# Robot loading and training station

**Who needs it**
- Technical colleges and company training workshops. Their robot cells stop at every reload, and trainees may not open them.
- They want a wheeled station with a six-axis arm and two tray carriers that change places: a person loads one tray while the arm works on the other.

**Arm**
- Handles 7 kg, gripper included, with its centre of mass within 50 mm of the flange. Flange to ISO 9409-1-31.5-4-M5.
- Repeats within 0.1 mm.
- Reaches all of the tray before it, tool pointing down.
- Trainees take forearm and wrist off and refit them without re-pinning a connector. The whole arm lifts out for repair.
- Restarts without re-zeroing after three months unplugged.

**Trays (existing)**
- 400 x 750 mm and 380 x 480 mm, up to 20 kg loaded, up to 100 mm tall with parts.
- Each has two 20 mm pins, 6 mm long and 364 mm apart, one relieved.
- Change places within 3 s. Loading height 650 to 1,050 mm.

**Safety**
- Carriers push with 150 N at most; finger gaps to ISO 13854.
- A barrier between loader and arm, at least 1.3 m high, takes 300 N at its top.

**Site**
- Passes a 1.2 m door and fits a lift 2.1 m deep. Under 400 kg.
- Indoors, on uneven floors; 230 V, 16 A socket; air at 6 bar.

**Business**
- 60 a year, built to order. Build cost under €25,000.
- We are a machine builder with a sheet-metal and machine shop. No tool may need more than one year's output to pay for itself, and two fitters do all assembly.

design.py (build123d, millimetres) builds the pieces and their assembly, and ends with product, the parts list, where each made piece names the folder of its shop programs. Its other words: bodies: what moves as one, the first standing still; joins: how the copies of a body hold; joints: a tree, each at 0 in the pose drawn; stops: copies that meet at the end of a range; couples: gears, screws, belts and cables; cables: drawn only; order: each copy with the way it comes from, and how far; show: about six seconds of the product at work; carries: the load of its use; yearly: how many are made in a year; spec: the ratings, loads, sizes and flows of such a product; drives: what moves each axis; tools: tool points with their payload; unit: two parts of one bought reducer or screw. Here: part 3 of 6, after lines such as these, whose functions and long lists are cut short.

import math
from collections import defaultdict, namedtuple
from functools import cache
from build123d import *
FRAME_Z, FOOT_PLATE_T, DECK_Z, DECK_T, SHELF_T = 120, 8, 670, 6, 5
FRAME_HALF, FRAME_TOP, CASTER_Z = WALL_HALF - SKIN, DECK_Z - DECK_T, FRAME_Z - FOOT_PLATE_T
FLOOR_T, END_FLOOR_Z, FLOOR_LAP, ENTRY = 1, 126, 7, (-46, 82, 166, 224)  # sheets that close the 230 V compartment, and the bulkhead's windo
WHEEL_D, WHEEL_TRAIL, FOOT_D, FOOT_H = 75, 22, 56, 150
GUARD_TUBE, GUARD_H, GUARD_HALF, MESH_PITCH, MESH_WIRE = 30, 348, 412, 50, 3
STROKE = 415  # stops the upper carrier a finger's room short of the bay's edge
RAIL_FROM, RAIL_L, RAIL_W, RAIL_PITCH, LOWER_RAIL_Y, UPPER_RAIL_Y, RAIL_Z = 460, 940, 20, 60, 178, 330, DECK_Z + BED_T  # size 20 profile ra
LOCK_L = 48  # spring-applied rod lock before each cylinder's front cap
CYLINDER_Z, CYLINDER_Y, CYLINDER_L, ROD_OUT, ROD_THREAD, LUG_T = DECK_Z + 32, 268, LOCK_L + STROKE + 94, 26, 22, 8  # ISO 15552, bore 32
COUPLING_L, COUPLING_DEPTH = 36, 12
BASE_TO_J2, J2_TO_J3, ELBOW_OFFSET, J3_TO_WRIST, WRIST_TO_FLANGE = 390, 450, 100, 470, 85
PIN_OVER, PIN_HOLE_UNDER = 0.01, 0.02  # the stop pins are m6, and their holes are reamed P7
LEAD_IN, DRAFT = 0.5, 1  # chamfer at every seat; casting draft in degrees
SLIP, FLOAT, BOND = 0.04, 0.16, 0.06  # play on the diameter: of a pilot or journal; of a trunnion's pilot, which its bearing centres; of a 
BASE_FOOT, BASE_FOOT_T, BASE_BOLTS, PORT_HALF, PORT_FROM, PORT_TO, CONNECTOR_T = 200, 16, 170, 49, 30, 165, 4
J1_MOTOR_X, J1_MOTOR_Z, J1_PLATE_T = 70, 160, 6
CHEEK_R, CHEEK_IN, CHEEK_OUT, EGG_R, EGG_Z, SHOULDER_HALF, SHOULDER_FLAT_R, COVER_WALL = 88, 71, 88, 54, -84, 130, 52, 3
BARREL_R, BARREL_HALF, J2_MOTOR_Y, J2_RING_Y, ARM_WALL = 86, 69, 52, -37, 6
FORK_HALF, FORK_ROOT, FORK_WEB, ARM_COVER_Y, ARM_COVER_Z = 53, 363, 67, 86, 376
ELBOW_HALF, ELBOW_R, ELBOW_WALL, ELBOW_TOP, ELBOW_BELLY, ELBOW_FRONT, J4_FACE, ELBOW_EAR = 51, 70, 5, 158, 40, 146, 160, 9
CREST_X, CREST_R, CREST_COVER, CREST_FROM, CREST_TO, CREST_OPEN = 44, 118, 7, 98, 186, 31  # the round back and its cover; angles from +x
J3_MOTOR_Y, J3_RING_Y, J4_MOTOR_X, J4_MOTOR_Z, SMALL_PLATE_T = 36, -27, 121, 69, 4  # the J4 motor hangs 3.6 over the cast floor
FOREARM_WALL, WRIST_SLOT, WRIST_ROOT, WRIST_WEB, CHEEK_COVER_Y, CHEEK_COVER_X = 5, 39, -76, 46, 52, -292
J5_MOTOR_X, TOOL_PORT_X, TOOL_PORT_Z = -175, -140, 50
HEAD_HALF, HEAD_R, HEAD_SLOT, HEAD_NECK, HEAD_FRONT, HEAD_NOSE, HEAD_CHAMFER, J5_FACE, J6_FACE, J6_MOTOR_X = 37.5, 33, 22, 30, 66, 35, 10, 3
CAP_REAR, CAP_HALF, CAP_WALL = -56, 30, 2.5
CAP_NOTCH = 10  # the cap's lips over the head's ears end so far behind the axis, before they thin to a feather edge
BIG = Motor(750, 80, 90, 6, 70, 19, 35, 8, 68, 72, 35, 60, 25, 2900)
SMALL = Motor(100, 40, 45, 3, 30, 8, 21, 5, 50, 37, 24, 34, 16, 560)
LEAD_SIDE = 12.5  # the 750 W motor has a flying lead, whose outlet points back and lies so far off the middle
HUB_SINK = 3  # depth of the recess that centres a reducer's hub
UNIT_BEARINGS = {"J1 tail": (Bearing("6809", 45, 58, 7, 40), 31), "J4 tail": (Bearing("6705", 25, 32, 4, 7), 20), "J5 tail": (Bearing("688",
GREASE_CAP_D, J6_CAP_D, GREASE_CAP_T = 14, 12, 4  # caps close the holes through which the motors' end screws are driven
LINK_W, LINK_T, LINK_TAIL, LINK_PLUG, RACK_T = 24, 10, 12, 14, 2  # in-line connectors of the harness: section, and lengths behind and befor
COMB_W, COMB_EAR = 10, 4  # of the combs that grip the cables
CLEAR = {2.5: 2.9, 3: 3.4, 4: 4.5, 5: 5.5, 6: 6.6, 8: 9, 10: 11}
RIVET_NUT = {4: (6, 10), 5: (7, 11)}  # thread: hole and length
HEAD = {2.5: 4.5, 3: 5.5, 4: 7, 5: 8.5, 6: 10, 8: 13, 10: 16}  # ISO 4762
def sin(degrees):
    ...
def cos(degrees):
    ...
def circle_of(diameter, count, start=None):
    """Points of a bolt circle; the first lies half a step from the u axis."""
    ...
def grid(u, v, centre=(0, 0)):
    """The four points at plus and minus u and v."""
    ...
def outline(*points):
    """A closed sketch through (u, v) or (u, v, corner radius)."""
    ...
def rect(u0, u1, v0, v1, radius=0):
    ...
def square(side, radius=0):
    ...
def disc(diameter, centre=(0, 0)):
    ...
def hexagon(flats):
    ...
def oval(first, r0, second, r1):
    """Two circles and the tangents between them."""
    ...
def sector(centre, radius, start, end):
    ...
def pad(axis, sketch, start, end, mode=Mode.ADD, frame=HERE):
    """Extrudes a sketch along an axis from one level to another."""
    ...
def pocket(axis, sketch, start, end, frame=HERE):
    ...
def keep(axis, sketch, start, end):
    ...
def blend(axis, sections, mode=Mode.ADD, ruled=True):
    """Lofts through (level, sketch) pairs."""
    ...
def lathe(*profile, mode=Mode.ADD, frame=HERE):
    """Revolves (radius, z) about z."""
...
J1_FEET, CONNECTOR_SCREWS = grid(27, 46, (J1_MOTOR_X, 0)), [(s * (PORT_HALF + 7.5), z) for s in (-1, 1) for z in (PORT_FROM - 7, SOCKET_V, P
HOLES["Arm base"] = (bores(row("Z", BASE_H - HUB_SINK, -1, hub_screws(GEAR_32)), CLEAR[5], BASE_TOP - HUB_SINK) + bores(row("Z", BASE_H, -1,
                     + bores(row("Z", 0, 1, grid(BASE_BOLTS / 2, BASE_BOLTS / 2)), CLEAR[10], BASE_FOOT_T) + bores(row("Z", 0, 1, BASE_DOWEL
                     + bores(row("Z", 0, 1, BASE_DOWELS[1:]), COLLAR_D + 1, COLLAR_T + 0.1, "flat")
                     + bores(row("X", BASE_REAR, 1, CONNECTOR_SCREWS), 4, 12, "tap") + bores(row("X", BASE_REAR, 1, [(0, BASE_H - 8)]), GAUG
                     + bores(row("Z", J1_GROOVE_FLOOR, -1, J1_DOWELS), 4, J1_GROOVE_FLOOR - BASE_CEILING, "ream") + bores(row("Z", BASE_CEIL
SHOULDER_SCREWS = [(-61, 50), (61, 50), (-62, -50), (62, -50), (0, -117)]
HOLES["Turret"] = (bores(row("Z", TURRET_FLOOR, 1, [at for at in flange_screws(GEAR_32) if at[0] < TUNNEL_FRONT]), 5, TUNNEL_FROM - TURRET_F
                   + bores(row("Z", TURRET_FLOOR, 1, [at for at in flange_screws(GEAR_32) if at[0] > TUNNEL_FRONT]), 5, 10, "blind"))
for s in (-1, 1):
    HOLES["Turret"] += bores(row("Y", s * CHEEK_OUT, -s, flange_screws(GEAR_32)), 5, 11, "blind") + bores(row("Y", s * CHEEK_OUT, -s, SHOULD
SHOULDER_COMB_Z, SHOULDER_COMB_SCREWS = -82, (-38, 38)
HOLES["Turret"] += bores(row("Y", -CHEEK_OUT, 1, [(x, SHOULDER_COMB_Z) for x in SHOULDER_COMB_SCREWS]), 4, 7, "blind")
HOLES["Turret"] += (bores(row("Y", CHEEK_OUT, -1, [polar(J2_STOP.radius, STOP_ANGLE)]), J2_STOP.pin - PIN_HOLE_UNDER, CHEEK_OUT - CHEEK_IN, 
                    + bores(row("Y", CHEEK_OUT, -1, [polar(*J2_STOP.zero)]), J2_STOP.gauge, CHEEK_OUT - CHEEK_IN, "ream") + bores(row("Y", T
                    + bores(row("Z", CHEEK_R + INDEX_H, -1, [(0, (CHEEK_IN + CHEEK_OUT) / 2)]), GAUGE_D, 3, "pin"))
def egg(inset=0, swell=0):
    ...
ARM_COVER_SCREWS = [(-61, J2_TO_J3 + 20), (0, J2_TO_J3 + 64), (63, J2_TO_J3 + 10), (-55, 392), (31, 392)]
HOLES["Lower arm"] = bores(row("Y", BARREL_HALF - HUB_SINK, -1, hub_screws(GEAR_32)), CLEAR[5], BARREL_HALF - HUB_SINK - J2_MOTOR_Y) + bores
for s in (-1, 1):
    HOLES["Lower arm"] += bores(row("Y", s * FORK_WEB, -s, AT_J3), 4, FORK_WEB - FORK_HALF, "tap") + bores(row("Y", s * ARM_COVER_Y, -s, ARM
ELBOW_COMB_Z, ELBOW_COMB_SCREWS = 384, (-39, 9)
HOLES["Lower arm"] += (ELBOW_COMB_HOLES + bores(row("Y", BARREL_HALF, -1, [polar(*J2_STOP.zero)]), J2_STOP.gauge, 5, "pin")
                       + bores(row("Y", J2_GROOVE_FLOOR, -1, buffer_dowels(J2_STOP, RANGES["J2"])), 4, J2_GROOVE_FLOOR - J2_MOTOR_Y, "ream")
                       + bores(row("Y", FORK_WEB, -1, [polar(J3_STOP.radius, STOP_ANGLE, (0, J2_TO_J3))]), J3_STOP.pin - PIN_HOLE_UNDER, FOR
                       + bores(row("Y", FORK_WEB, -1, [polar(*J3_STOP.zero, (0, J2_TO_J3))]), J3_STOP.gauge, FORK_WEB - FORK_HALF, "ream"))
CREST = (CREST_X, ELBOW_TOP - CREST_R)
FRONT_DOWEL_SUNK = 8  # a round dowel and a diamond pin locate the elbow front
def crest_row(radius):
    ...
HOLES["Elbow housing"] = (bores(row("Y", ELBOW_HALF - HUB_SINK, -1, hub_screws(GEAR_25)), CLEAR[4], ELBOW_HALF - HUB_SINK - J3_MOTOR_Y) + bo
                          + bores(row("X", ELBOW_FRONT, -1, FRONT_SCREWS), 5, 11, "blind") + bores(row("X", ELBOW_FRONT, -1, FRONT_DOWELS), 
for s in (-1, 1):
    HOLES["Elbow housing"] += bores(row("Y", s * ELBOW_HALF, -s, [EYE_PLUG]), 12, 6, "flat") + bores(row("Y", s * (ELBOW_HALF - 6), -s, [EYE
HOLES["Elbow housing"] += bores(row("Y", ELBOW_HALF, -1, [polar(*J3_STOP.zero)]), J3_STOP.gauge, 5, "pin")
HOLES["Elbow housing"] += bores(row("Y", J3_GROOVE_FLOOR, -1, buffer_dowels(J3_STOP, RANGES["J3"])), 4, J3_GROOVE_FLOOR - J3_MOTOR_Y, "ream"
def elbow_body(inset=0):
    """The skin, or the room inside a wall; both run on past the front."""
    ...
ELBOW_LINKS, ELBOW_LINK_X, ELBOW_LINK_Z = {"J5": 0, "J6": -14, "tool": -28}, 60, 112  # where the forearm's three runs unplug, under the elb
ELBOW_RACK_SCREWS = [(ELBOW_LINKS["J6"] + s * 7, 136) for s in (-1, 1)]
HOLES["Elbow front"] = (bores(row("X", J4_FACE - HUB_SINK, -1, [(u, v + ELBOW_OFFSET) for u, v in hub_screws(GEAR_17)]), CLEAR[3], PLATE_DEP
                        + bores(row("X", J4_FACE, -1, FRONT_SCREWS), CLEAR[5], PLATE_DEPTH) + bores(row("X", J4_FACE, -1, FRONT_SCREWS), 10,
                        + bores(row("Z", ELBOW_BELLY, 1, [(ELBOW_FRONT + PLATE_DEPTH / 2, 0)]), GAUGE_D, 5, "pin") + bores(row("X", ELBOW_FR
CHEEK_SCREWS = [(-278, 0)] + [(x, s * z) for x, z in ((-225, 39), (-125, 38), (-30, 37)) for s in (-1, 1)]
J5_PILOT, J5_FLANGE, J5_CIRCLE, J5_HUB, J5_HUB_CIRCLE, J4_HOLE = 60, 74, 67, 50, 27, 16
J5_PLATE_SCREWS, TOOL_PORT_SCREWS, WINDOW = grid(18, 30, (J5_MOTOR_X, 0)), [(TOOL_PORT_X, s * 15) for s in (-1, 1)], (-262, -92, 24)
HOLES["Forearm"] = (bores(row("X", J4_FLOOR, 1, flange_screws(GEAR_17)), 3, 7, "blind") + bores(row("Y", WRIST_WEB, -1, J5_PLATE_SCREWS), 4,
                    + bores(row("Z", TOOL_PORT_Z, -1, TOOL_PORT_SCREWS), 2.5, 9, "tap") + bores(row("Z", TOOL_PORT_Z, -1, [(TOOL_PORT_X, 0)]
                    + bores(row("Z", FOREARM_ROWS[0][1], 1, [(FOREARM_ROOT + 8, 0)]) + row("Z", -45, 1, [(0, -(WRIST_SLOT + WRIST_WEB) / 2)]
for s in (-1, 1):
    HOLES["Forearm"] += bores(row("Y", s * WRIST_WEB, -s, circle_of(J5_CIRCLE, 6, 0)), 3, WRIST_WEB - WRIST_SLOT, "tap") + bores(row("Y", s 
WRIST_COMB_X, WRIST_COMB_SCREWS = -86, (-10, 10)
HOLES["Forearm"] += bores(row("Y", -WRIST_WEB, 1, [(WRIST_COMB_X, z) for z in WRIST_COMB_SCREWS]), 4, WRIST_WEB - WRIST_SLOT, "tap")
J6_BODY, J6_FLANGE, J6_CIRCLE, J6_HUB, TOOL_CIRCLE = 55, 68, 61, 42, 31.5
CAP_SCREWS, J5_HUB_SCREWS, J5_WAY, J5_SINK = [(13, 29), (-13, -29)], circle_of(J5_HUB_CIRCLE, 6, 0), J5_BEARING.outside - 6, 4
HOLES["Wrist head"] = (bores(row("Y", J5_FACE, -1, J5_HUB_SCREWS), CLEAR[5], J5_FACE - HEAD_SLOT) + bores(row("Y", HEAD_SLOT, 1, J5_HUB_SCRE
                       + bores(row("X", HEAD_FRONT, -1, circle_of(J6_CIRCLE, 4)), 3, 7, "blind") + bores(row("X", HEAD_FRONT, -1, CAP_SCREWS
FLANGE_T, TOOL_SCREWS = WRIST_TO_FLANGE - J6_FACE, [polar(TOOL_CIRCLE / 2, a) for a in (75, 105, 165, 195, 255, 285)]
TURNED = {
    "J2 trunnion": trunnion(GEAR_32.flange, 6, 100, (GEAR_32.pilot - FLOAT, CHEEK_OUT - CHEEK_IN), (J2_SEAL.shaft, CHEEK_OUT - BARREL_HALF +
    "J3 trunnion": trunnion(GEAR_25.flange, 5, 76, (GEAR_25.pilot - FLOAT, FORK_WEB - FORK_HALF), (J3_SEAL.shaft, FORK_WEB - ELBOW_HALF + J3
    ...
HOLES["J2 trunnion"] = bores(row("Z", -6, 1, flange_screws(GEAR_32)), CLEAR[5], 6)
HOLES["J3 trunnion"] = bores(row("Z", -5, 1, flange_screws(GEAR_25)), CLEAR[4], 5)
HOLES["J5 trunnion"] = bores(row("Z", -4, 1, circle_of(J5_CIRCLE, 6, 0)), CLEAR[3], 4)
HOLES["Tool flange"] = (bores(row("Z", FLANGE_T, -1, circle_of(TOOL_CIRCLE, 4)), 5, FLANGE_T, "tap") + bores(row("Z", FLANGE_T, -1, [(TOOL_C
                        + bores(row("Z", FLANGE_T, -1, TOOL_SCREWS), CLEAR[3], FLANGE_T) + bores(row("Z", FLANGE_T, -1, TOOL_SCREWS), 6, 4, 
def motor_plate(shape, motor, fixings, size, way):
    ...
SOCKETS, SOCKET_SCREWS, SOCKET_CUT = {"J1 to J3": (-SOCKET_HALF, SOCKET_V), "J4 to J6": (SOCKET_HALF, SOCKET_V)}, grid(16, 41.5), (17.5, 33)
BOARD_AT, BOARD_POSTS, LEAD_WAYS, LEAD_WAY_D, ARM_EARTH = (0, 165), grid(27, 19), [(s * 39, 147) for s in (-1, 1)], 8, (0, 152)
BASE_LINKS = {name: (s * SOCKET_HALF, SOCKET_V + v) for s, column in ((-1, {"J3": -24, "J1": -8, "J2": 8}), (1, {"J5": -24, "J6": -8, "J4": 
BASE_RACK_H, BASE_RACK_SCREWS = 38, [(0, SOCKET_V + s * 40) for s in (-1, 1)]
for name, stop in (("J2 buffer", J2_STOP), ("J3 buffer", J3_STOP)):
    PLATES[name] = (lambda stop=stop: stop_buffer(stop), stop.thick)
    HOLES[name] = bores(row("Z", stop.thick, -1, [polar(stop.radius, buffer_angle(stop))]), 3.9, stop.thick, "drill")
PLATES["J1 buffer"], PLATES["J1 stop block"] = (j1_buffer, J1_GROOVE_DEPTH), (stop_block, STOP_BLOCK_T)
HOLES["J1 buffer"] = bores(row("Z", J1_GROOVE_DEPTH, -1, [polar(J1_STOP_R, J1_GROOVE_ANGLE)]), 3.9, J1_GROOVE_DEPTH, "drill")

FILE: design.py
PLATES["J5 motor plate"] = (lambda: motor_plate(rect(-26, 26, -36, 36, 4), SMALL, [(x - J5_MOTOR_X, z) for x, z in J5_PLATE_SCREWS], 4, (1.5, 0)), SMALL_PLATE_T)
PLATES["Connector plate"] = (lambda: rect(-PORT_HALF - 14, PORT_HALF + 14, PORT_FROM - 14, BOARD_AT[1] + 28, 5) - [disc(LEAD_WAY_D, at) for at in LEAD_WAYS]
                             - [Pos(*at) * rect(-SOCKET_CUT[0], SOCKET_CUT[0], -SOCKET_CUT[1], SOCKET_CUT[1], 2) for at in SOCKETS.values()], CONNECTOR_T)
PLATES["Tool port lid"] = (lambda: rect(-8, 8, -23, 23, 4), 2)
HOLES["J1 motor plate"] = tapped(motor_screws(BIG), 6, J1_PLATE_T)
HOLES["J4 motor plate"] = HOLES["J5 motor plate"] = tapped(motor_screws(SMALL), 3, SMALL_PLATE_T)
HOLES["Connector plate"] = clear(CONNECTOR_SCREWS, 4, CONNECTOR_T) + tapped([(BOARD_AT[0] + u, BOARD_AT[1] + v) for u, v in BOARD_POSTS], 3, CONNECTOR_T)
HOLES["Connector plate"] += tapped([(y + u, z + v) for y, z in SOCKETS.values() for u, v in SOCKET_SCREWS] + BASE_RACK_SCREWS, 4, CONNECTOR_T) + tapped([ARM_EARTH], 5, CONNECTOR_T)
HOLES["Tool port lid"] = clear([(x - TOOL_PORT_X, y) for x, y in TOOL_PORT_SCREWS], 2.5, 2)
BOARD_L, BOARD_W, BOARD_T, BOARD_PLUGS, XH_PITCH = 64, 48, 1.6, [(s * 11, -18) for s in (-1, 1)], 2.5
BOARD_CELL, HOLDER_PEGS = (-26, 5), [(2.75, 6), (49.25, -6)]  # plus pin of the AA holder, and its pegs from there
CELL_D, CELL_Z = 14.5, 8.6  # the cell, and its axis over the board


def make_backup_board():
    """Carries the cell that keeps the encoders counting while the power is off."""
    with BuildPart() as board:
        pad("Z", rect(-BOARD_L / 2, BOARD_L / 2, -BOARD_W / 2, BOARD_W / 2), 0, BOARD_T)
        drill(bores(row("Z", 0, 1, BOARD_POSTS), 3.2, BOARD_T) + bores(row("Z", 0, 1, [(BOARD_CELL[0] + u, BOARD_CELL[1] + v) for u, v in HOLDER_PEGS]), 2.65, BOARD_T))
    return board.part


# ---------------------------------------------------------------- cable combs
# diameter; angle in the J1 tube; lane past the shoulder, in the lower arm and past the elbow; angle in the J4 tube
Run = namedtuple("Run", "d twist shoulder arm elbow wrist")
RUNS = {"J2": Run(7, 60, 27.5, 0, 0, 0), "J3": Run(6, -120, -12, -15, 0, 0), "J4": Run(5.5, 0, 19.5, 0, 15, 0),
        "J5": Run(5.5, -60, 12, -7.5, 7.5, 330), "J6": Run(5.5, 180, -20, -22.5, -7.5, 210), "tool": Run(4, 120, -27, -29.5, -14.5, 90)}
TEACH_LANES = {"Stop button": (70, 5), "Brake release": (59, 5), "Pendant socket": (46, 8)}  # place in the floor combs and diameter
SHOULDER_LANE_Y, ELBOW_LANE_Y, WRIST_LANE_Y, FLOOR_LANE_Z, TRUNK_D = -107, -81, -60, (ENTRY[2] + ENTRY[3]) / 2, 16
SHOULDER_LINK, LEAD_OFFSET, LEAD_GRIP = (37.5, 26, 20.5), 4, (30, 36)  # on the shoulder comb, under its cover: where the J2 motor's lead is plugged, and where from there it is gripped

# place and diameter of each cable; their height over the seat; screws
COMBS = {"Shoulder comb": ([(run.shoulder, run.d) for run in RUNS.values()], -SHOULDER_LANE_Y - CHEEK_OUT, SHOULDER_COMB_SCREWS),
         "Elbow comb": ([(run.arm, run.d) for name, run in RUNS.items() if name != "J2"], -ELBOW_LANE_Y - FORK_WEB, ELBOW_COMB_SCREWS),
         "Wrist comb": ([(0, RUNS["J6"].d)], -WRIST_LANE_Y - WRIST_WEB, WRIST_COMB_SCREWS),
         "Floor comb": ([(y, TRUNK_D) for y, _ in SOCKETS.values()] + list(TEACH_LANES.values()), FLOOR_LANE_Z - FRAME_Z, FLOOR_COMB_SCREWS)}


def cable_groove(u, d, height, top):
    """The cable is pushed in through a narrow mouth."""
    return disc(d, (u, height)) + rect(u - 0.38 * d, u + 0.38 * d, height, top)


def make_comb(name):
    """Takes the pull and twist of a joint off the plugs."""
    lanes, height, (left, right) = COMBS[name]
    top = height + max(d for _, d in lanes) / 2 + 1.5
    with BuildPart() as comb:
        pad("Z", oval((left, 0), COMB_W / 2, (right, 0), COMB_W / 2), 0, COMB_EAR)
        pad("Y", rect(left + 4.5, right - 4.5, 0, top), -COMB_W / 2, COMB_W / 2)
        for u, d in lanes:
            pocket("Y", cable_groove(u, d, height, top), -COMB_W, COMB_W)
        drill(clear([(left, 0), (right, 0)], 4, COMB_EAR))
    return comb.part


def link_window(at, angle=0):
    return Pos(*at) * Rot(0, 0, angle) * rect(-LINK_W / 2 - 0.1, LINK_W / 2 + 0.1, -LINK_T / 2 - 0.1, LINK_T / 2 + 0.1)


def make_shoulder_comb():
    """With a bracket for one connector and a grip for its lead, which stand clear over the trunnion's screws."""
    x, face, z = SHOULDER_LINK
    left, right, low = x - LINK_W / 2 - 2.5, x + LINK_W / 2 + 2.5, z - LINK_T / 2 - 3.5
    u, d, (near, far) = x - LEAD_OFFSET, RUNS["J2"].d, (face + v for v in LEAD_GRIP)
    with BuildPart() as comb:
        add(make_comb("Shoulder comb"))
        pad("Z", outline((left, COMB_W / 2), (right, COMB_W / 2), (right, face), (u + d, far), (u - d, far), (left, face)), low, low + RACK_T)
        pad("Y", rect(u - d, u + d, low, z + 5) - cable_groove(u, d, z, z + 5), near, far)
        pad("Y", rect(left, right, low, z + LINK_T / 2 + 2.5) - link_window((x, z)), face - RACK_T, face)
    return comb.part


def make_base_rack():
    """A wall with seven windows on a post between the two sockets; z = 0 on the connector plate."""
    half, low, high = SOCKET_HALF + LINK_W / 2 + 4, SOCKET_V - 34, SOCKET_V + 34
    with BuildPart() as rack:
        pad("Z", oval(BASE_RACK_SCREWS[0], COMB_W / 2, BASE_RACK_SCREWS[1], COMB_W / 2), 0, COMB_EAR)
        pad("Y", outline((-3, 0), (3, 0), (3, BASE_RACK_H - 14), (15, BASE_RACK_H - RACK_T), (-15, BASE_RACK_H - RACK_T), (-3, BASE_RACK_H - 14)), low, high)
        pad("Z", rect(-half, half, low, high, 3) - [link_window(at) for at in BASE_LINKS.values()], BASE_RACK_H - RACK_T, BASE_RACK_H)
        drill(clear(BASE_RACK_SCREWS, 4, COMB_EAR))
    return rack.part


def make_elbow_rack():
    """A wall with three windows, on a web that reaches back from the elbow front; in the elbow housing's coordinates."""
    (left, z), (right, _) = ELBOW_RACK_SCREWS
    middle, foot, top = (left + right) / 2, ELBOW_FRONT - COMB_EAR, ELBOW_LINK_Z + LINK_W / 2
    wall = rect(min(ELBOW_LINKS.values()) - 8, max(ELBOW_LINKS.values()) + 8, ELBOW_LINK_Z - LINK_W / 2 - 3.5, top + 7, 2)
    with BuildPart() as rack:
        pad("X", oval((left, z), COMB_W / 2, (right, z), COMB_W / 2), foot, ELBOW_FRONT)
        pad("Y", outline((ELBOW_LINK_X, top + 1), (foot - 25, top + 1), (foot, z - COMB_W / 2), (foot, z + COMB_W / 2), (ELBOW_LINK_X, z + COMB_W / 2)), middle - 2.5, middle + 2.5)
        pad("X", wall - [link_window((y, ELBOW_LINK_Z), 90) for y in ELBOW_LINKS.values()], ELBOW_LINK_X, ELBOW_LINK_X + RACK_T)
        drill(bores(row("X", foot, 1, ELBOW_RACK_SCREWS), CLEAR[4], COMB_EAR))
    return rack.part


# ---------------------------------------------------------------- covers
SHOULDER_SEAT, ARM_COVER_SEAT, CHEEK_SEAT, CREST_SEAT = CHEEK_OUT + 12, ARM_COVER_Y + 4, CHEEK_COVER_Y + 3, CREST_R - CREST_COVER + 3


def shoulder_dome(wall):
    shoulder, edge = SHOULDER_HALF - 22, 12 - wall
    with BuildPart() as dome:
        pad("Y", egg(wall), CHEEK_OUT, shoulder)
        rim = [(shoulder + edge * sin(a), wall + edge * (1 - cos(a))) for a in (0, 16, 32, 48, 64)]
        blend("Y", [(y, egg(inset)) for y, inset in rim], ruled=False)
        flat = SHOULDER_FLAT_R - wall / 3
        blend("Y", [(rim[-1][0], egg(rim[-1][1])), (SHOULDER_HALF - wall, oval((0, 0), flat, (0, -2), flat - 0.8))])
    return dome.part


def cover_fixings(skin, points, centre, face, head):
    """Bosses from the joint face to the skin, with sunk M4 screws."""
    with BuildPart() as bosses:
        for at in points:
            outward = Vector(at) + (Vector(at) - Vector(centre)).normalized() * 8
            pad("Y", oval(at, 6, (outward.X, outward.Y), 7), face, SHOULDER_HALF)
        add(skin, mode=Mode.INTERSECT)
    add(bosses.part)
    drill(bores(row("Y", face, 1, points), CLEAR[4], head - face) + bores(row("Y", head, 1, points), 8.5, 50, "flat"))


def make_shoulder_cover():
    skin, room = shoulder_dome(0), shoulder_dome(COVER_WALL)
    with BuildPart() as cover:
        add(skin)
        add(room, mode=Mode.SUBTRACT)
        cover_fixings(skin, SHOULDER_SCREWS, (0, 0), CHEEK_OUT, SHOULDER_SEAT)
    return cover.part


@cache
def make_arm_cover_left():
    with BuildPart() as cover:
        add(link_body("Z"))
        add(link_body("Z", COVER_WALL), mode=Mode.SUBTRACT)
        keep("X", rect(ARM_COVER_Y, 130, ARM_COVER_Z + 0.3, 600), -100, 100)
        cover_fixings(link_body("Z", 1), ARM_COVER_SCREWS, (0, J2_TO_J3 - 20), ARM_COVER_Y, ARM_COVER_SEAT)
    return cover.part


def make_arm_cover_right():
    return mirrored(make_arm_cover_left())


def make_cheek_cover():
    with BuildPart() as cover:
        add(link_body("X"))
        keep("Z", rect(CHEEK_COVER_X + 0.3, 100, CHEEK_COVER_Y, 100), -100, 100)
        with BuildPart(mode=Mode.SUBTRACT):
            add(link_body("X", COVER_WALL))
            pocket("Z", rect(-400, CHEEK_SCREWS[0][0] + 8, -100, 100), -100, 100)
            for x, z in CHEEK_SCREWS[1:]:
                pocket("Y", oval((x, z), 6, (x, z * 1.3), 7), 0, 100)
        drill(bores(row("Y", CHEEK_COVER_Y, 1, CHEEK_SCREWS), CLEAR[4], 3) + bores(row("Y", CHEEK_SEAT, 1, CHEEK_SCREWS), 8.5, 30, "flat"))
    return cover.part


def make_elbow_cover():
    with BuildPart() as cover:
        add(elbow_body())
        keep("Y", sector(CREST, 150, CREST_FROM + 0.2, CREST_TO - 0.2) - disc(2 * (CREST_R - CREST_COVER), CREST), -60, 60)
        pocket("Y", sector(CREST, CREST_R - COVER_WALL, CREST_FROM + 12, CREST_TO - 8), 3 - CREST_OPEN, CREST_OPEN - 3)
        drill(bores(crest_row(CREST_SEAT), CLEAR[4], 4) + bores(crest_row(CREST_SEAT + 10), 8.5, 10, "flat"))
    return cover.part


def cap_body(wall):
    with BuildPart() as body:
        half, high = CAP_HALF - wall, HEAD_NOSE - wall
        pad("Y", outline((HEAD_NECK, -high), (HEAD_NECK, high), (CAP_REAR + wall, high, 24 - wall), (CAP_REAR + wall, -high, 24 - wall)), -half, half)
        fillet([e for e in body.edges() if abs(abs(e.center().Y) - half) < 0.01 and e.center().X < HEAD_NECK - 1], 11 - wall)
    return body.part


def make_wrist_cap():
    skin, room = cap_body(0), cap_body(CAP_WALL)
    with BuildPart() as cap:
        add(skin)
        add(room, mode=Mode.SUBTRACT)
        for y, z in CAP_SCREWS:
            pad("X", oval((y, z), 4.5, (y, z * 1.05), 4), HEAD_NECK - 14, HEAD_NECK)
        for s in (-1, 1):
            pocket("Y", rect(-CAP_NOTCH, 50, -50, 50) + disc(2 * (HEAD_R + 0.3)), s * (HEAD_SLOT - 0.3), s * 50)
        drill(bores(row("X", HEAD_NECK, -1, CAP_SCREWS), 2.3, 11))
    return cap.part


# ---------------------------------------------------------------- bought parts
def screw_size(name):
    size, length = name.split()[-1].lstrip("M").split("x")
    return float(size), float(length)


def make_screw(name):
    """Cap screw ISO 4762, set screw ISO 4026 or pan-head tapping screw."""
    d, length = screw_size(name)
    r, tip = d / 2, min(0.12 * d, 0.6)
    head, high = (0, 0) if name.startswith("Set") else (2.75, 2.4) if name.startswith("Tapping") else (HEAD[d] / 2, d)
    with BuildPart() as screw:
        lathe((0, -length), (r - tip, -length), (r, tip - length), (r, 0), *([(head, 0), (head, 0.9 * high), (head - 0.09 * high, high)] if head else []), (0, high))
        pocket("Z", hexagon(0.8 * d if head else 0.5 * d), high, high - 0.52 * d)
    return screw.part


def make_nut(thread, flats, height):
    with BuildPart() as nut:
        pad("Z", hexagon(flats) - disc(thread), 0, height)
    return nut.part


def make_sleeve(outside, inside, length):
    with BuildPart() as piece:
        sleeve(outside, inside, 0, length)
    return piece.part


def make_dowel(d, length):
    r, tip = d / 2, d / 10
    with BuildPart() as pin:
        lathe((0, 0), (r - tip, 0), (r, tip), (r, length - tip), (r - tip, length), (0, length))
    return pin.part


def make_diamond_pin():
    """The second dowel: it bears only across the line of the two, so their pitch needn't be exact."""
    with BuildPart() as pin:
        add(make_dowel(8, DOWEL_L))
        pocket("Z", square(10) - outline((2.6, 0), (0, 5.5), (-2.6, 0), (0, -5.5)), DOWEL_SUNK, DOWEL_L)
        pad("Z", disc(8 + 0.015), 1, DOWEL_SUNK)
        pad("Z", disc(COLLAR_D), DOWEL_SUNK, DOWEL_SUNK + COLLAR_T)
    return pin.part


def make_small_diamond_pin():
    """The elbow front's second dowel: its outer half is relieved along the line of the two."""
    with BuildPart() as pin:
        add(make_dowel(4 - PIN_OVER, 2 * FRONT_DOWEL_SUNK))
        pocket("Z", square(6) - outline((1.5, 0), (0, 2.8), (-1.5, 0), (0, -2.8)), FRONT_DOWEL_SUNK, 2 * FRONT_DOWEL_SUNK)
        pad("Z", disc(4 + PIN_OVER), LEAD_IN, FRONT_DOWEL_SUNK)
    return pin.part


def make_shoulder_screw():
    """The controller's far ears slide under two of these; z = 0 on the shelf."""
    with BuildPart() as screw:
        lathe((0, -5), (2, -5), (2.5, -4.5), (2.5, 0), (3.5, 0), (3.5, 2.1), (6, 2.1), (6, 5), (0, 5))
        pocket("Z", hexagon(3), 5, 2.5)
    return screw.part


def make_rivet_nut(size):
    hole, length = RIVET_NUT[size]
    return make_sleeve(hole, size, length)


def make_clinch_nut():
    with BuildPart() as nut:
        lathe((2, -0.9), (2.7, -0.9), (2.7, 0), (3.95, 0), (3.95, 2), (2, 2))
    return nut.part


def make_earth_stud():
    with BuildPart() as stud:
        lathe((0, 0), (2.5, 0), (2.5, 11.4), (1.9, 12), (0, 12))
    return stud.part


def make_lid_screw():
    """Button head ISO 7380 M4 x 6."""
    with BuildPart() as screw:
        lathe((0, -6), (1.55, -6), (2, -5.5), (2, 0), (3.8, 0), (3.8, 0.33), (3, 1.75, 3), (1.55, 2.2), (0, 2.2))
        pocket("Z", hexagon(2.5), 2.2, 0.9)
    return screw.part


def keyed(diameter, play=0):
    """A shaft's section with its key, or with play the bore that takes it."""
    width, height = {8: (3, 1.2), 14: (5, 2), 19: (6, 2.5), 25: (4, 1.2), 45: (8, 2)}[diameter]
    return disc(diameter + play) + rect(diameter / 2 - 2, diameter / 2 + height + 4 * play, -(width + play) / 2, (width + play) / 2)


def end_screw(motor):
    return {19: 6, 14: 5, 8: 3}[motor.shaft]


SOCKET_Z = -J6_MOTOR_X  # the small motor's socket, in its side


def motor_socket(motor):
    """How far from the axis and behind the flange the 400 W motor has its socket, and the 750 W motor its lead's outlet."""
    return motor.square / 2 + 8, motor.stator - 30


def make_stator(motor):
    """Flange, pilot and wound stator of a servo motor; z along the shaft from the flange's face."""
    with BuildPart() as stator:
        pad("Z", square(motor.square) & disc(motor.circle + 2.6 * motor.screw), -motor.stator, 0)
        lathe((0, 0), ((motor.pilot - SLIP) / 2, 0), ((motor.pilot - SLIP) / 2, 2.2), (motor.pilot / 2 - 0.4, 2.5), (0, 2.5))
        for u, v in circle_of(motor.circle, 4):
            pocket("Z", oval((u, v), HEAD[motor.screw] / 2 + 0.8, (1.5 * u, 1.5 * v), HEAD[motor.screw] + 4), -motor.stator, -motor.flange)
        drill(bores(row("Z", 0, -1, circle_of(motor.circle, 4)), CLEAR[motor.screw], motor.flange))
        pocket("Z", disc(motor.square / 2 + 1), 5 - motor.stator, -motor.flange - 2)
        pocket("Z", disc(motor.shaft + 0.1), -motor.stator, 3)
        if motor is SMALL:
            pad("X", rect(-6, 6, SOCKET_Z - 5, SOCKET_Z + 5, 1), 19, 21)
        else:
            out, back = motor_socket(motor)
            pad("Y", Pos(LEAD_SIDE * (motor is BIG), -back) * square(18, 2), -motor.square / 2, -out)
    return stator.part


def make_rotor(motor):
    """Keyed shaft with magnets, brake disc and code disc."""
    brake, code = -motor.stator - 3, -motor.stator - motor.brake - 3
    with BuildPart() as rotor:
        pad("Z", disc(motor.shaft), code - 2, motor.reach)
        pad("Z", keyed(motor.shaft), motor.reach - 1, 9)
        pad("Z", disc(motor.square / 2), 6 - motor.stator, -motor.flange - 3)
        pad("Z", disc(motor.brake_d - 10), brake - 3, brake)
        pad("Z", disc(motor.encoder_d - 12), code - 2, code)
        drill(bores(row("Z", motor.reach, -1, [(0, 0)]), end_screw(motor), 2.5 * end_screw(motor), "blind"))
    return rotor.part


def make_brake(motor):
    """Spring-applied 24 V brake: the coil behind the disc lifts it."""
    top = -motor.stator
    with BuildPart() as brake:
        pad("Z", disc(motor.brake_d) & square(motor.square) - [disc(HEAD[motor.screw] + 1.6, p) for p in circle_of(motor.circle, 4)], top - motor.brake, top)
        pocket("Z", disc(motor.brake_d - 8), top - 6.2, top - 2.8)
        pocket("Z", disc(motor.shaft + 1), top - motor.brake, top)
    return brake.part


def make_encoder(motor):
    top = -motor.stator - motor.brake
    with BuildPart() as encoder:
        lathe((0, top), (motor.encoder_d / 2, top), (motor.encoder_d / 2, top - motor.encoder, 2), (0, top - motor.encoder))
        pocket("Z", disc(motor.encoder_d - 6), top - 7, top)
    return encoder.part


def race(gear, play):
    """The line of the crossed rollers between hub and ring, rising in z."""
    r, z, size = gear.hub / 2 + play, (gear.flange_z + gear.top - 5) / 2, gear.size / 10
    return [(r, z - size), (r + size, z), (r, z + size)]


def make_circular_spline(gear):
    """Strain wave gear, hat type: the rigid ring with the output bearing's inner race."""
    r = (gear.hub - SLIP) / 2
    with BuildPart() as hub:
        lathe((gear.spline / 2, 0), (r - 0.4, 0), (r, 0.4), *race(gear, -SLIP / 2), (r, gear.top - 5.5), (gear.spline / 2, gear.top - 5.5))
        drill(gear_holes(gear))
    return hub.part


def gear_holes(gear):
    return bores(row("Z", 0, 1, circle_of(gear.hub_circle, 16, 0)), gear.screw, 3.4 * gear.screw, "blind")


def make_flexspline(gear, hollow=None):
    """The thin cup with its brim and the output bearing's outer race; that of a hollow axis takes a cable tube and the input shaft's tail bearing."""
    p, f, cup, lid = (gear.pilot - SLIP) / 2, (gear.flange - SLIP) / 2, gear.spline / 2 - 0.05, gear.top - 5
    with BuildPart() as ring:
        lathe((gear.hub / 2 + 0.05, gear.pilot_z), (p - 0.4, gear.pilot_z), (p, gear.pilot_z + 0.4), (p, gear.flange_z), (f, gear.flange_z), (f, gear.top - 0.4), (f - 0.4, gear.top), (GREASE_CAP_D / 2, gear.top), (GREASE_CAP_D / 2, lid),
              (cup - 1, lid), (cup - 1, 2), (cup, 2), (cup, lid), (gear.hub / 2 + 0.05, lid), *race(gear, 0.05)[::-1])
        drill(bores(row("Z", gear.top, -1, flange_screws(gear)), CLEAR[gear.screw], gear.top - gear.flange_z))
        if hollow:
            outside, (bearing, z) = TURNED[f"{hollow} cable tube"][0], UNIT_BEARINGS[f"{hollow} tail"]
            sleeve(bearing.outside + 5, bearing.outside, z, lid)
            pocket("Z", disc(2 * outside[1][0] + 0.1), lid, gear.top)
            pocket("Z", disc(2 * outside[-1][0] + 0.2), gear.top - 2, gear.top)
    return ring.part


def make_wave_generator(gear, motor):
    """The oval cam with its thin bearing, keyed on the motor's shaft."""
    end = motor.reach - {32: BARREL_HALF - J2_MOTOR_Y, 25: ELBOW_HALF - J3_MOTOR_Y}[gear.size] + HUB_SINK
    with BuildPart() as cam:
        pad("Z", disc(gear.spline - 2.2), 3, 3 + gear.size / 2.5)
        pad("Z", disc(motor.shaft + 14), -4, end + 3)
        pocket("Z", keyed(motor.shaft, 0.02), -4, end)
        pocket("Z", disc(CLEAR[end_screw(motor)]), end, end + 3)
    return cam.part


def make_hollow_generator(gear, pulley, outside, inside, reach, bearing, shoulder):
    """Its shaft steps up from the pulley's seat to the bearing's journal."""
    with BuildPart() as cam:
        pad("Z", disc(gear.spline - 2.2), 3, 3 + gear.size / 2.5)
        pad("Z", disc(outside), -reach, gear.top - 5.1)
        pad("Z", disc(bearing.bore + 0.015), 2 + pulley_length(pulley) - reach, -shoulder)
        pad("Z", disc(bearing.bore + 3), -shoulder, 3)
        pad("Z", keyed(outside), 3 - reach, 10 - reach)
        pocket("Z", disc(inside), -reach, gear.top)
    return cam.part


# The wrist's reducers are of the cup type, J5's of the flat series; z runs from the output's face toward the input.
WRIST_GEAR_HOLES = {"J5 output": bores(row("Z", 0, 1, J5_HUB_SCREWS), 5, 7, "tap"), "J6 output": bores(row("Z", 0, 1, [(-u, v) for u, v in TOOL_SCREWS]), 3, 9, "tap"),
                    "J6 housing": bores(row("Z", J6_FACE - J6_MOTOR_X, -1, motor_screws(SMALL)), 3, 7, "blind")}
J5_GEAR_SEAT, J6_GEAR_SEAT, J6_GEAR_BACK = WRIST_WEB - J5_FACE, J6_FACE - HEAD_FRONT, J6_FACE - J6_MOTOR_X
J5_GEAR_FLANGE, J5_GEAR_BACK, PULLEY_Z = 24, 26, 8.5  # the last on the small motor's shaft


def make_j5_output():
    r, (tail, z) = (J5_HUB - SLIP) / 2, UNIT_BEARINGS["J5 tail"]
    with BuildPart() as cup:
        lathe((0, 0), (r - 0.4, 0), (r, 0.4), (r, 10), (r + 1.5, 11.5), (r, 13), (r, 14), (21.5, 14), (21.5, 22), (20.7, 22), (20.7, 7), (0, 7))
        sleeve(tail.outside + 5, tail.outside, 7, z + tail.width)
        drill(WRIST_GEAR_HOLES["J5 output"])
    return cup.part


def make_j5_housing():
    p, r, (neck, z) = (J5_PILOT - SLIP) / 2, J5_HUB / 2 + 0.05, UNIT_BEARINGS["J5 neck"]
    bore = neck.outside / 2
    with BuildPart() as ring:
        lathe((r, 9), (p - 0.4, 9), (p, 9.4), (p, J5_GEAR_SEAT), (J5_FLANGE / 2, J5_GEAR_SEAT), (J5_FLANGE / 2, J5_GEAR_FLANGE), (12, J5_GEAR_FLANGE), (12, J5_GEAR_BACK), (bore, J5_GEAR_BACK), (bore, z),
              (bore + 2, z), (bore + 2, 22.5), (21.55, 22.5), (21.55, 14.1), (r, 14.1), (r, 13.1), (r + 1.55, 11.5), (r, 9.9))
        drill(bores(row("Z", J5_GEAR_FLANGE, -1, circle_of(J5_CIRCLE, 6, 0)), CLEAR[3], J5_GEAR_FLANGE - J5_GEAR_SEAT))
    return ring.part


def make_j5_generator():
    """The cam is dished round the neck bearing."""
    end, (neck, z) = J5_GEAR_SEAT + SMALL.reach, UNIT_BEARINGS["J5 neck"]
    with BuildPart() as cam:
        pad("Z", disc(41.3), 16, 22.4)
        pocket("Z", disc(neck.outside + 5), z - 0.5, 22.4)
        pad("Z", disc(SMALL.shaft), UNIT_BEARINGS["J5 tail"][1], end)
        pad("Z", keyed(SMALL.shaft), J5_GEAR_BACK + 1, end - 1)
    return cam.part


def make_j6_output():
    r = (J6_HUB - SLIP) / 2
    with BuildPart() as cup:
        lathe((J6_CAP_D / 2, 0), (r - 0.4, 0), (r, 0.4), (r, 4.5), (r + 2, 6.5), (r, 8.5), (r, 9), (17.7, 9), (17.7, 21), (17, 21), (17, 9), (J6_CAP_D / 2, 9))
        drill(WRIST_GEAR_HOLES["J6 output"])
    return cup.part


def make_j6_housing():
    b, r = (J6_BODY - SLIP) / 2, J6_HUB / 2 + 0.05
    with BuildPart() as ring:
        lathe((r, 3), (J6_FLANGE / 2 - 1, 3), (J6_FLANGE / 2, 4), (J6_FLANGE / 2, J6_GEAR_SEAT), (b, J6_GEAR_SEAT), (b, J6_GEAR_BACK - 0.4), (b - 0.4, J6_GEAR_BACK), (SMALL.pilot / 2, J6_GEAR_BACK), (SMALL.pilot / 2, 21.6),
              (17.75, 21.6), (17.75, 9.1), (r, 9.1), (r, 8.6), (r + 2.05, 6.5), (r, 4.4))
        drill(bores(row("Z", 3, 1, circle_of(J6_CIRCLE, 4)), CLEAR[3], J6_GEAR_SEAT - 3) + WRIST_GEAR_HOLES["J6 housing"])
    return ring.part


def make_j6_generator():
    end = J6_GEAR_BACK - SMALL.reach
    with BuildPart() as cam:
        pad("Z", disc(33.9), 15, 21.5)
        pad("Z", disc(15), end, 26)
        pad("Z", disc(11.8), end - 2, end)
        pocket("Z", keyed(SMALL.shaft, 0.02), end, 26)
        pocket("Z", disc(CLEAR[3]), end - 2, end)
    return cam.part


def tip_radius(pulley):
    return pulley.teeth * pulley.pitch / math.tau - {3: 0.38, 5: 0.57}[pulley.pitch]


def pulley_length(pulley):
    return pulley.width + {3: 2, 5: 1}[pulley.pitch] + 2 * pulley.flange


def set_screw_hole(pulley, bore):
    return bores(row("Y", tip_radius(pulley), -1, [(0, pulley_length(pulley) / 2)]), pulley.pitch, tip_radius(pulley) - bore / 2 + 1, "tap")


def make_pulley(pulley, bore):
    """HTD timing pulley with a keyway and a set screw's thread."""
    r, length, groove = tip_radius(pulley), pulley_length(pulley), 0.3 * pulley.pitch
    with BuildPart() as wheel:
        pad("Z", disc(2 * r) - [disc(2 * groove, p) for p in circle_of(2 * r - 0.7 * groove, pulley.teeth)], 0, length)
        for z in (0, length - pulley.flange) if pulley.flange else ():
            pad("Z", disc(2 * r + 4), z, z + pulley.flange)
        pocket("Z", keyed(bore, 0.02), 0, length)
        drill(set_screw_hole(pulley, bore))
    return wheel.part


def make_belt(driven, driver, span):
    """The driven pulley stands at the origin, the motor's on +x."""
    a, b, back = tip_radius(driven), tip_radius(driver), {3: 1.3, 5: 1.7}[driver.pitch]
    with BuildPart() as belt:
        pad("Z", oval((0, 0), a + back, (span, 0), b + back) - oval((0, 0), a, (span, 0), b), (pulley_length(driver) - driver.width) / 2, (pulley_length(driver) + driver.width) / 2)
    return belt.part


def make_bearing_ring(bearing, inner):
    r0, r1, w = bearing.bore / 2, bearing.outside / 2, bearing.width
    ring, ball = 0.3 * (r1 - r0), 0.27 * (r1 - r0)
    with BuildPart() as piece:
        sleeve(*((2 * (r0 + ring), 2 * r0) if inner else (2 * r1, 2 * (r1 - ring))), 0, w)
        revolve(Plane.XZ.location * disc(2 * ball + (0 if inner else 0.04), ((r0 + r1) / 2, w / 2)), Axis.Z, mode=Mode.ADD if inner else Mode.SUBTRACT)
    return piece.part


def make_lip_seal(size):
    """As sold: the lip is 0.8 under the shaft and the rubber case 0.3 over the bore."""
    r0, r1, width = size.shaft / 2 - 0.4, size.outside / 2 + 0.15, size.width
    with BuildPart() as seal:
        lathe((r0 + 1.5, 0), (r1, 0), (r1, width), (r1 - 1.8, width), (r1 - 1.8, 1.8), (r0 + 2.6, 1.8), (r0 + 2, width - 1.5), (r0, width - 1.5), (r0, width - 2.3))
    return seal.part


def make_grease_cap(bore):
    """As sold: its rubber rim is 0.5 over the bore."""
    r, t = bore / 2 + 0.25, GREASE_CAP_T
    with BuildPart() as cap:
        lathe((r - 1.3, 0), (r - 0.4, 0), (r, 0.8), (r, t), (0, t), (0, t - 1), (r - 1.3, t - 1))
    return cap.part


def rail_section(play=0):
    w = RAIL_W / 2 + play
    half = [(w, 0), (w, 5), (w - 2.5, 7), (w - 2.5, 10.5), (w, 12.5), (w, 16 + play), (w - 1.5, 17.5 + play)]
    return outline(*half, *((-y, z) for y, z in half[::-1]))


def make_rail():
    places = row("Z", 17.5, -1, [(x, 0) for x in RAIL_SCREWS])
    with BuildPart() as rail:
        pad("X", rail_section(), 0, RAIL_L)
        drill(bores(places, 6, 17.5) + bores(places, 9.5, 8.5, "flat"))
    return rail.part


BLOCK_THREADS = bores(row("Z", 30, -1, grid(*BLOCK_HOLES)), 6, 10, "tap")


def make_rail_block():
    with BuildPart() as block:
        pad("X", rect(-21, 21, 4.6, 29, 1), -38.5, 38.5)
        pad("X", rect(-31.5, 31.5, 20, 30, 1), -25.5, 25.5)
        pocket("X", rail_section(0.05), -40, 40)
        drill(BLOCK_THREADS)
    return block.part


CAP_L, PISTON, PORTS, LOCK_PORT, LOCK_SWITCH, ELBOW_FITTING = 26, 24, (LOCK_L + 13, CYLINDER_L - 13), 8, (-26, 16), 14
SWITCH_END, SWITCH_LEAD = CAP_L + PISTON, 101  # from the barrel's ends: each reed switch lies over the piston at the end of its stroke, and its lead turns aside further on
CYLINDER_ENDS, PISTON_IN = ((LOCK_L, 1), (CYLINDER_L, -1)), LOCK_L + CAP_L + STROKE


def cylinder_foot(x, s, holes):
    pad("Y", outline((x, -10), (x, -32), (x - s * 35, -32), (x - s * 35, CYLINDER_FOOT_Z), (x - s * CYLINDER_FOOT_T, CYLINDER_FOOT_Z), (x - s * CYLINDER_FOOT_T, -10)), -22.5, 22.5)
    drill(bores(row("Z", CYLINDER_FOOT_Z, -1, holes), CLEAR[6], CYLINDER_FOOT_T))


def air_elbow(x, depth):
    pad("Y", disc(12, (x, 0)), -22, HOSE_Y - 6)
    pad("X", disc(10, (HOSE_Y, 0)), x, x - ELBOW_FITTING)
    pocket("Y", disc(4.2, (x, 0)), HOSE_Y - 3, depth)
    pocket("X", disc(4, (HOSE_Y, 0)), x, x - ELBOW_FITTING)


def make_rod_lock():
    """Springs clamp the rod wherever it stands, and air frees it; with the cylinder's front foot and a switch that reports the clamp shut."""
    y, z = LOCK_SWITCH
    with BuildPart() as lock:
        pad("X", square(45, 4), 0, LOCK_L)
        pad("X", disc(30), -18, 0)
        cylinder_foot(0, 1, CYLINDER_SCREWS[:2])
        air_elbow(LOCK_PORT, -15)
        pad("Y", rect(LOCK_PORT - 4, LOCK_PORT + 16, z - 3, z + 3), -22, y)
        pocket("X", disc(12.1), -18, LOCK_L)
    return lock.part


def make_cylinder_barrel():
    """With its rear foot, ports and end switches; x from the rod lock's face toward the rear."""
    with BuildPart() as barrel:
        pad("X", disc(36), LOCK_L, CYLINDER_L)
        for x, s in CYLINDER_ENDS:
            pad("X", square(45, 4), x, x + s * CAP_L)
            pad("Z", rect(*sorted((x + s * CAP_L, x + s * SWITCH_END)), -3, 3), 17, 22)
        cylinder_foot(CYLINDER_L, -1, CYLINDER_SCREWS[2:])
        for x in PORTS:
            air_elbow(x, 0)
        pocket("X", disc(32), LOCK_L + CAP_L, PISTON_IN + PISTON)
        pocket("X", disc(20), PORTS[0] - 4, PORTS[1] + 4)
        pocket("X", disc(12.1), LOCK_L, LOCK_L + CAP_L)
    return barrel.part


def make_piston_rod():
    """As it lies when drawn in."""
    with BuildPart() as rod:
        pad("X", disc(31.9), PISTON_IN, PISTON_IN + PISTON)
        pad("X", disc(12), -ROD_OUT, PISTON_IN)
        pad("X", disc(10), -ROD_OUT - ROD_THREAD, -ROD_OUT)
    return rod.part


def make_rod_coupling():
    """Floats across and in angle, so that the rails guide the carrier and the rod doesn't; z = 0 where its stud begins."""
    with BuildPart() as coupling:
        lathe((0, -16), (4.4, -16), (5, -15.4), (5, 0), (9, 0), (9, 5), (12, 6), (12, COUPLING_L - 10), (0, COUPLING_L - 10))
        pad("Z", hexagon(17), COUPLING_L - 10, COUPLING_L)
        pocket("Z", disc(10), COUPLING_L - COUPLING_DEPTH - 2, COUPLING_L)
    return coupling.part


WHEEL_AT = (-WHEEL_TRAIL, WHEEL_D / 2 - CASTER_Z)


def make_caster_fork():
    with BuildPart() as fork:
        pad("Z", rect(-37.5, 37.5, -30, 30, 5), -3, 0)
        pad("Z", disc(46), -20, -3)
        for s in (-1, 1):
            pad("Y", oval((0, -30), 20, WHEEL_AT, 15), s * 14.5, s * 17)
        pad("Y", disc(10, WHEEL_AT), -15, 15)
        pad("Y", disc(15, WHEEL_AT), 17, 20)
        pad("Y", disc(15, WHEEL_AT), -17, -20)
        drill(bores(row("Z", 0, -1, grid(*CASTER_HOLES)), CLEAR[6], 3))
    return fork.part


def make_caster_wheel():
    with BuildPart() as wheel:
        lathe((5.05, -14.3), (10, -14.3), (10, -9), (27, -9), (28, -13), (WHEEL_D / 2, -13, 6), (WHEEL_D / 2, 13, 6), (28, 13), (27, 9), (10, 9), (10, 14.3), (5.05, 14.3))
    return wheel.part


def make_levelling_foot():
    with BuildPart() as foot:
        lathe((0, 0), (FOOT_D / 2, 0), (FOOT_D / 2, 7, 2), (12, 17), (6, 17), (6, FOOT_H), (0, FOOT_H))
        pad("Z", hexagon(18), 17, 28)
    return foot.part


def make_mesh():
    half, high = GUARD_HALF - GUARD_TUBE, GUARD_H / 2 - GUARD_TUBE
    with BuildPart() as mesh:
        pad("Z", Sketch([disc(MESH_WIRE, (1.1, MESH_PITCH * k)) for k in range(-7, 8)]), -high, high)
        pad("Y", Sketch([disc(MESH_WIRE, (-1.1, MESH_PITCH * k)) for k in range(-2, 3)]), -half, half)
    return mesh.part


# head's diameter and height, thread, and length behind the panel
FITTINGS = {"Mains inlet": (30, 14, 20, 25), "Air inlet": (19, 20, 14, 25), "Main switch": (48, 6, 22, 45), "Mode key": (30, 14, 22, 45), "Network socket": (30, 6, 22, 45), "Pendant socket": (30, 14, 22, 25), "Guard socket": (30, 14, 22, 25),
            "Stop button": (30, 8, 22, 45), "Reset button": (30, 10, 22, 45), "Start button": (30, 10, 22, 45), "Brake release": (30, 10, 22, 45)}


def make_panel_part(name):
    """What is put through a panel and held by a nut; z = 0 on the panel's face."""
    head, high, neck, behind = FITTINGS[name]
    with BuildPart() as part:
        lathe((0, -behind), (neck / 2 - 1, -behind), (neck / 2 - 1, -14), (neck / 2, -14), (neck / 2, 0), (head / 2, 0), (head / 2, high, 1), (0, high))
        if name == "Stop button":
            lathe((0, high), (10, high), (10, high + 10), (20, high + 12), (20, high + 21, 6), (0, high + 23))
        elif name == "Main switch":
            pad("Z", rect(-5, 5, -22, 22, 4), high, high + 20)
    return part.part


def make_boot(name):
    """Shrouds terminals that stay live with the main switch off, and is stretched 6% over their body; z = 0 on the panel's face."""
    _, _, neck, behind = FITTINGS[name]
    with BuildPart() as boot:
        sleeve(neck + 3, 0, -behind - 14, 11 - behind)
        sleeve(neck - 3.1, 0, -behind - 12, 11 - behind, Mode.SUBTRACT)
        pocket("Z", Sketch([disc(d, (y, 0)) for y, d in MAINS_WIRES[name]]), -behind - 14, -behind - 12)
    return boot.part


def make_tool_socket():
    """IEC 61076-2-104, female: the plug's M8 x 1 nut screws into it; M10 x 1 outside."""
    with BuildPart() as socket:
        lathe((0, 0), (4.4, 0), (5, 0.6), (5, 9.5), (4, 9.5), (4, 3), (2.7, 3), (2.7, 8.5), (0, 8.5))
    return socket.part


# Heavy-duty connectors, size 10 B; z = 0 on the panel's face. The hood's cable leaves toward -y.
SHELL_W, SHELL_L, SHELL_SEAT, INSERT_BACK, GLAND_Z, GLAND_END = 21.5, 36.5, 22, 14, 54, 58
LEVER_IN, LEVER_OUT, LEVER_PIVOT, LEVER_PEG, LEVER_GRIP, PEG_D = 27, 28.5, (14, 11), (22, 26), (49.5, 24), 5  # two levers, whose cheeks lie along the long sides and catch four pegs on the hood

def make_arm_socket():
    (u, v), catch = SOCKET_CUT, LEVER_PEG[1] + PEG_D / 2
    with BuildPart() as socket:
        pad("Z", rect(-SHELL_W, SHELL_W, -SHELL_L - 10, SHELL_L + 10, 3), 0, 4)
        pad("Z", rect(-SHELL_W, SHELL_W, -SHELL_L, SHELL_L, 4), 4, SHELL_SEAT)
        pad("Z", rect(0.5 - u, u - 0.5, 1 - v, v - 1, 2), -INSERT_BACK, 0)
        pocket("Z", rect(-u, u, -v, v, 2), 10, SHELL_SEAT)
        for s in (-1, 1):
            pivot, peg, grip = ((s * y, z) for y, z in (LEVER_PIVOT, LEVER_PEG, LEVER_GRIP))
            pad("X", disc(5, grip), -LEVER_OUT, LEVER_OUT)
            for k in (-1, 1):
                pad("X", disc(6, pivot), k * SHELL_W, k * LEVER_OUT)
                pad("X", oval(pivot, 4.5, peg, 5) + oval(peg, 4, grip, 3), k * LEVER_IN, k * LEVER_OUT)
                pad("Y", outline(*((k * (LEVER_IN - x), catch + z) for x, z in ((0, 0), (0.6, 0), (0.6, 0.4), (0, 2)))), peg[0] - 2, peg[0] + 2)
        drill(clear(SOCKET_SCREWS, 4, 4))
    return socket.part


def make_arm_plug():
    u, v = SOCKET_CUT
    with BuildPart() as plug:
        pad("Z", rect(-SHELL_W, SHELL_W, -SHELL_L, SHELL_L, 4), SHELL_SEAT, GLAND_Z + 22)
        pad("Z", rect(0.1 - u, u - 0.1, 0.1 - v, v - 0.1, 2), 10.5, SHELL_SEAT)
        pad("X", Sketch([disc(PEG_D, (s * LEVER_PEG[0], LEVER_PEG[1])) for s in (-1, 1)]), 0.1 - LEVER_IN, LEVER_IN - 0.1)
        pad("Y", disc(28, (0, GLAND_Z)), -GLAND_END, -SHELL_L)
    return plug.part


def link_nose(play=0):
    """The mating section of an in-line connector, with its key."""
    w, t = LINK_W / 2 - 3 + play, LINK_T / 2 - 1.5 + play
    return outline((-w, -t), (w - 2, -t), (w, 2 - t), (w, t), (-w, t))


def make_link_socket():
    """Two sprung ears hold it in its window; z = 0 on the wall's face, and the plug comes from +z."""
    w, t = LINK_W / 2, LINK_T / 2
    with BuildPart() as socket:
        pad("Z", rect(-w, w, -t, t), -LINK_TAIL, 6)
        pad("Z", rect(-w - 1.5, w + 1.5, -t, t), 0, 2)
        pocket("Z", link_nose(0.05), -6, 6)
        for s in (-1, 1):
            pocket("Y", outline(*((s * (w - x), z) for x, z in ((0, 0), (2, 0), (2, 2 - LINK_TAIL), (1, 2 - LINK_TAIL), (1, -0.4), (0, -0.4)))), -t, t)
            pad("Y", outline((s * w, -RACK_T), (s * (w + 0.6), -RACK_T), (s * w, -RACK_T - 3)), -t, t)
    return socket.part


def make_link_plug():
    """With its thumb latch."""
    w, t = LINK_W / 2 - 1, LINK_T / 2
    with BuildPart() as plug:
        pad("Z", link_nose(), -5.5, 6)
        pad("Z", rect(-w, w, -t, t), 6, LINK_PLUG)
        pad("X", outline((t, 7), (t, 9), (t + 1.5, 9), (t + 1.5, 13), (t + 2.5, 13), (t + 2.5, 2), (t, 2), (t, 3.5), (t + 1.5, 3.5), (t + 1.5, 7)), -2.5, 2.5)
    return plug.part


CONTROLLER_SIDE, CONTROLLER_H = 380, 100
CONTROLLER_SOCKETS = [Pos(120, y, CONTROLLER_H) * Rot(0, 0, -90) for y in (80, 140)]


def make_controller():
    """Six servo amplifiers, processor and brake supply in one case, with its ears and the arm's two sockets."""
    half, ears = CONTROLLER_SIDE / 2, [(x - CONTROLLER[0], y - CONTROLLER[1]) for x, y in CONTROLLER_SCREWS]
    with BuildPart() as case:
        pad("Z", square(CONTROLLER_SIDE, 4), 0, CONTROLLER_H)
        pad("Z", rect(-half - 20, half + 20, -170, 170, 4), 0, 2)
        add([place * make_arm_socket() for place in CONTROLLER_SOCKETS])
        pocket("X", Sketch([rect(-170 + 14 * k, -164 + 14 * k, 20, 80, 2) for k in range(10)]), -half, 3 - half)
        pocket("Z", Sketch([oval((x - 30, y), 3.6, (x, y), 3.6) for x, y in ears[:2]]), 0, 2)
        drill(clear(ears[2:], 5, 2))
    return case.part


def din_section(play=0):
    """EN 60715 top-hat rail, 35 x 7.5."""
    half = [(13.5, 0), (13.5, 6.5), (17.5, 6.5), (17.5, 7.5), (12.5, 7.5), (12.5, 1)]
    return outline(*half, *((-y, z) for y, z in half[::-1]))


def make_din_rail():
    with BuildPart() as rail:
        pad("X", din_section(), -150, 150)
        drill(clear([(x - DIN_RAIL[0], 0) for x, y in DIN_SCREWS], 5, 1))
    return rail.part


def make_din_device(width, height):
    with BuildPart() as device:
        pad("X", outline((-45, 3), (45, 3), (45, 48), (22, 48), (22, height), (-22, height), (-22, 48), (-45, 48)), -width / 2, width / 2)
        pocket("X", outline((17.5, 7.5), (-17.5, 7.5), (-17.5, 6.5), (-17, 6.5), (-17.5, 3), (17.5, 3), (17, 6.5), (17.5, 6.5)), -width, width)
        for s in (-1, 1):  # two spring legs snap under the rail's lips
            pocket("X", rect(*sorted((s * 16.5, s * 17.5)), 7.5, 25), -width, width)
            pocket("X", rect(*sorted((s * 19.5, s * 20.5)), 3, 25), -width, width)
    return device.part


def make_valve_block():
    with BuildPart() as block:
        pad("Z", rect(-52, 52, -22, 22, 2), 0, 4)
        pad("Z", rect(-38, 38, -30, 30, 2), 0, 22)
        pad("Z", Sketch([rect(x - w, x + w, -34, 34, 1) for x, w in ((-15, 9), (0, 5), (15, 9))]), 22, 48)
        drill(clear([(x - VALVES[0], 0) for x, y in VALVE_SCREWS], 5, 4))
    return block.part


def make_dump_valve():
    with BuildPart() as valve:
        pad("Z", rect(-20, 20, -33, 33, 3), 0, 3)
        pad("Z", square(40, 2), 3, 95)
        pad("Z", square(24, 2), 95, 125)
        drill(clear([(0, y - DUMP_VALVE[1]) for x, y in DUMP_SCREWS], 5, 3))
    return valve.part


def make_air_unit():
    with BuildPart() as unit:
        pad("Z", rect(-22, 22, -43, 43, 3), 0, 3)
        pad("Z", disc(38), 3, 60)
        pad("Z", square(42, 4), 60, 100)
        pad("Z", disc(30), 100, 135)
        pad("Y", disc(36, (0, 80)), 21, 27)
        drill(clear([(0, y - AIR_UNIT[1]) for x, y in AIR_SCREWS], 5, 3))
    return unit.part


def make_grommet():
    """Closes a way through the deck tightly round one hose or cable and one lead."""
    with BuildPart() as grommet:
        lathe((0, -2), (15, -2), (16.2, 0), (15, 0), (15, DECK_T), (17, DECK_T), (17, DECK_T + 2), (0, DECK_T + 2))
        pocket("Z", Sketch([disc(d, (0, y)) for y, d in (WAY_WIDE, WAY_NARROW)]), -2, DECK_T + 2)
    return grommet.part


def make_cable_entry():
    """Seals the bulkhead's window round the five cables from the pedestal, which are laid in through slits with their plugs on."""
    def frame(margin):
        return rect(*(edge + s * margin for edge, s in zip(ENTRY, (-1, 1, -1, 1))), 5 + margin)
    with BuildPart() as entry:
        blend("Z", [(-3, frame(0)), (0, frame(1))])
        pad("Z", frame(0), 0, FLOOR_T)
        pad("Z", frame(4), FLOOR_T, FLOOR_T + 4)
        pocket("Z", Sketch([disc(d, (y, FLOOR_LANE_Z)) for y, d in COMBS["Floor comb"][0]]), -3, FLOOR_T + 4)
    return entry.part


def make_lead_grommet():
    r, bore = LEAD_WAY_D / 2, 2.5
    with BuildPart() as grommet:
        lathe((bore, -1), (r + 1, -1), (r + 1, 0), (r, 0), (r, CONNECTOR_T), (r + 0.5, CONNECTOR_T), (r, CONNECTOR_T + 1), (bore, CONNECTOR_T + 1))
    return grommet.part


def make_earth_lug():
    """Ring terminal; the wire is crimped in toward +x."""
    with BuildPart() as terminal:
        pad("Z", oval((0, 0), 5, (11, 0), 2) - disc(5.3), 0, 1)
        pad("X", disc(4.6, (0, 2.5)), 9, 17)
    return terminal.part


def make_cell_holder():
    """Its pegs are pressed into the board; x from the plus pin, z = 0 on the board."""
    with BuildPart() as holder:
        pad("X", rect(-8.5, 8.5, 0, CELL_Z + 2), -2.5, 54.5)
        pocket("X", disc(CELL_D + 0.1, (0, CELL_Z)), 0.7, 51.3)
        pad("Z", Sketch([disc(2.7, at) for at in HOLDER_PEGS]), -BOARD_T, 0)
    return holder.part


def make_backup_cell():
    """AA, in its holder's coordinates."""
    with BuildPart() as cell:
        pad("X", disc(CELL_D, (0, CELL_Z)), 2.25, 51.25)
        pad("X", disc(5.5, (0, CELL_Z)), 0.75, 2.25)
    return cell.part


def make_board_post():
    """Hexagon spacer M3, male and female."""
    with BuildPart() as post:
        pad("Z", hexagon(5.5), 0, 8)
        pad("Z", disc(3), -CONNECTOR_T, 0)
        pocket("Z", disc(3), 1.5, 8)
    return post.part
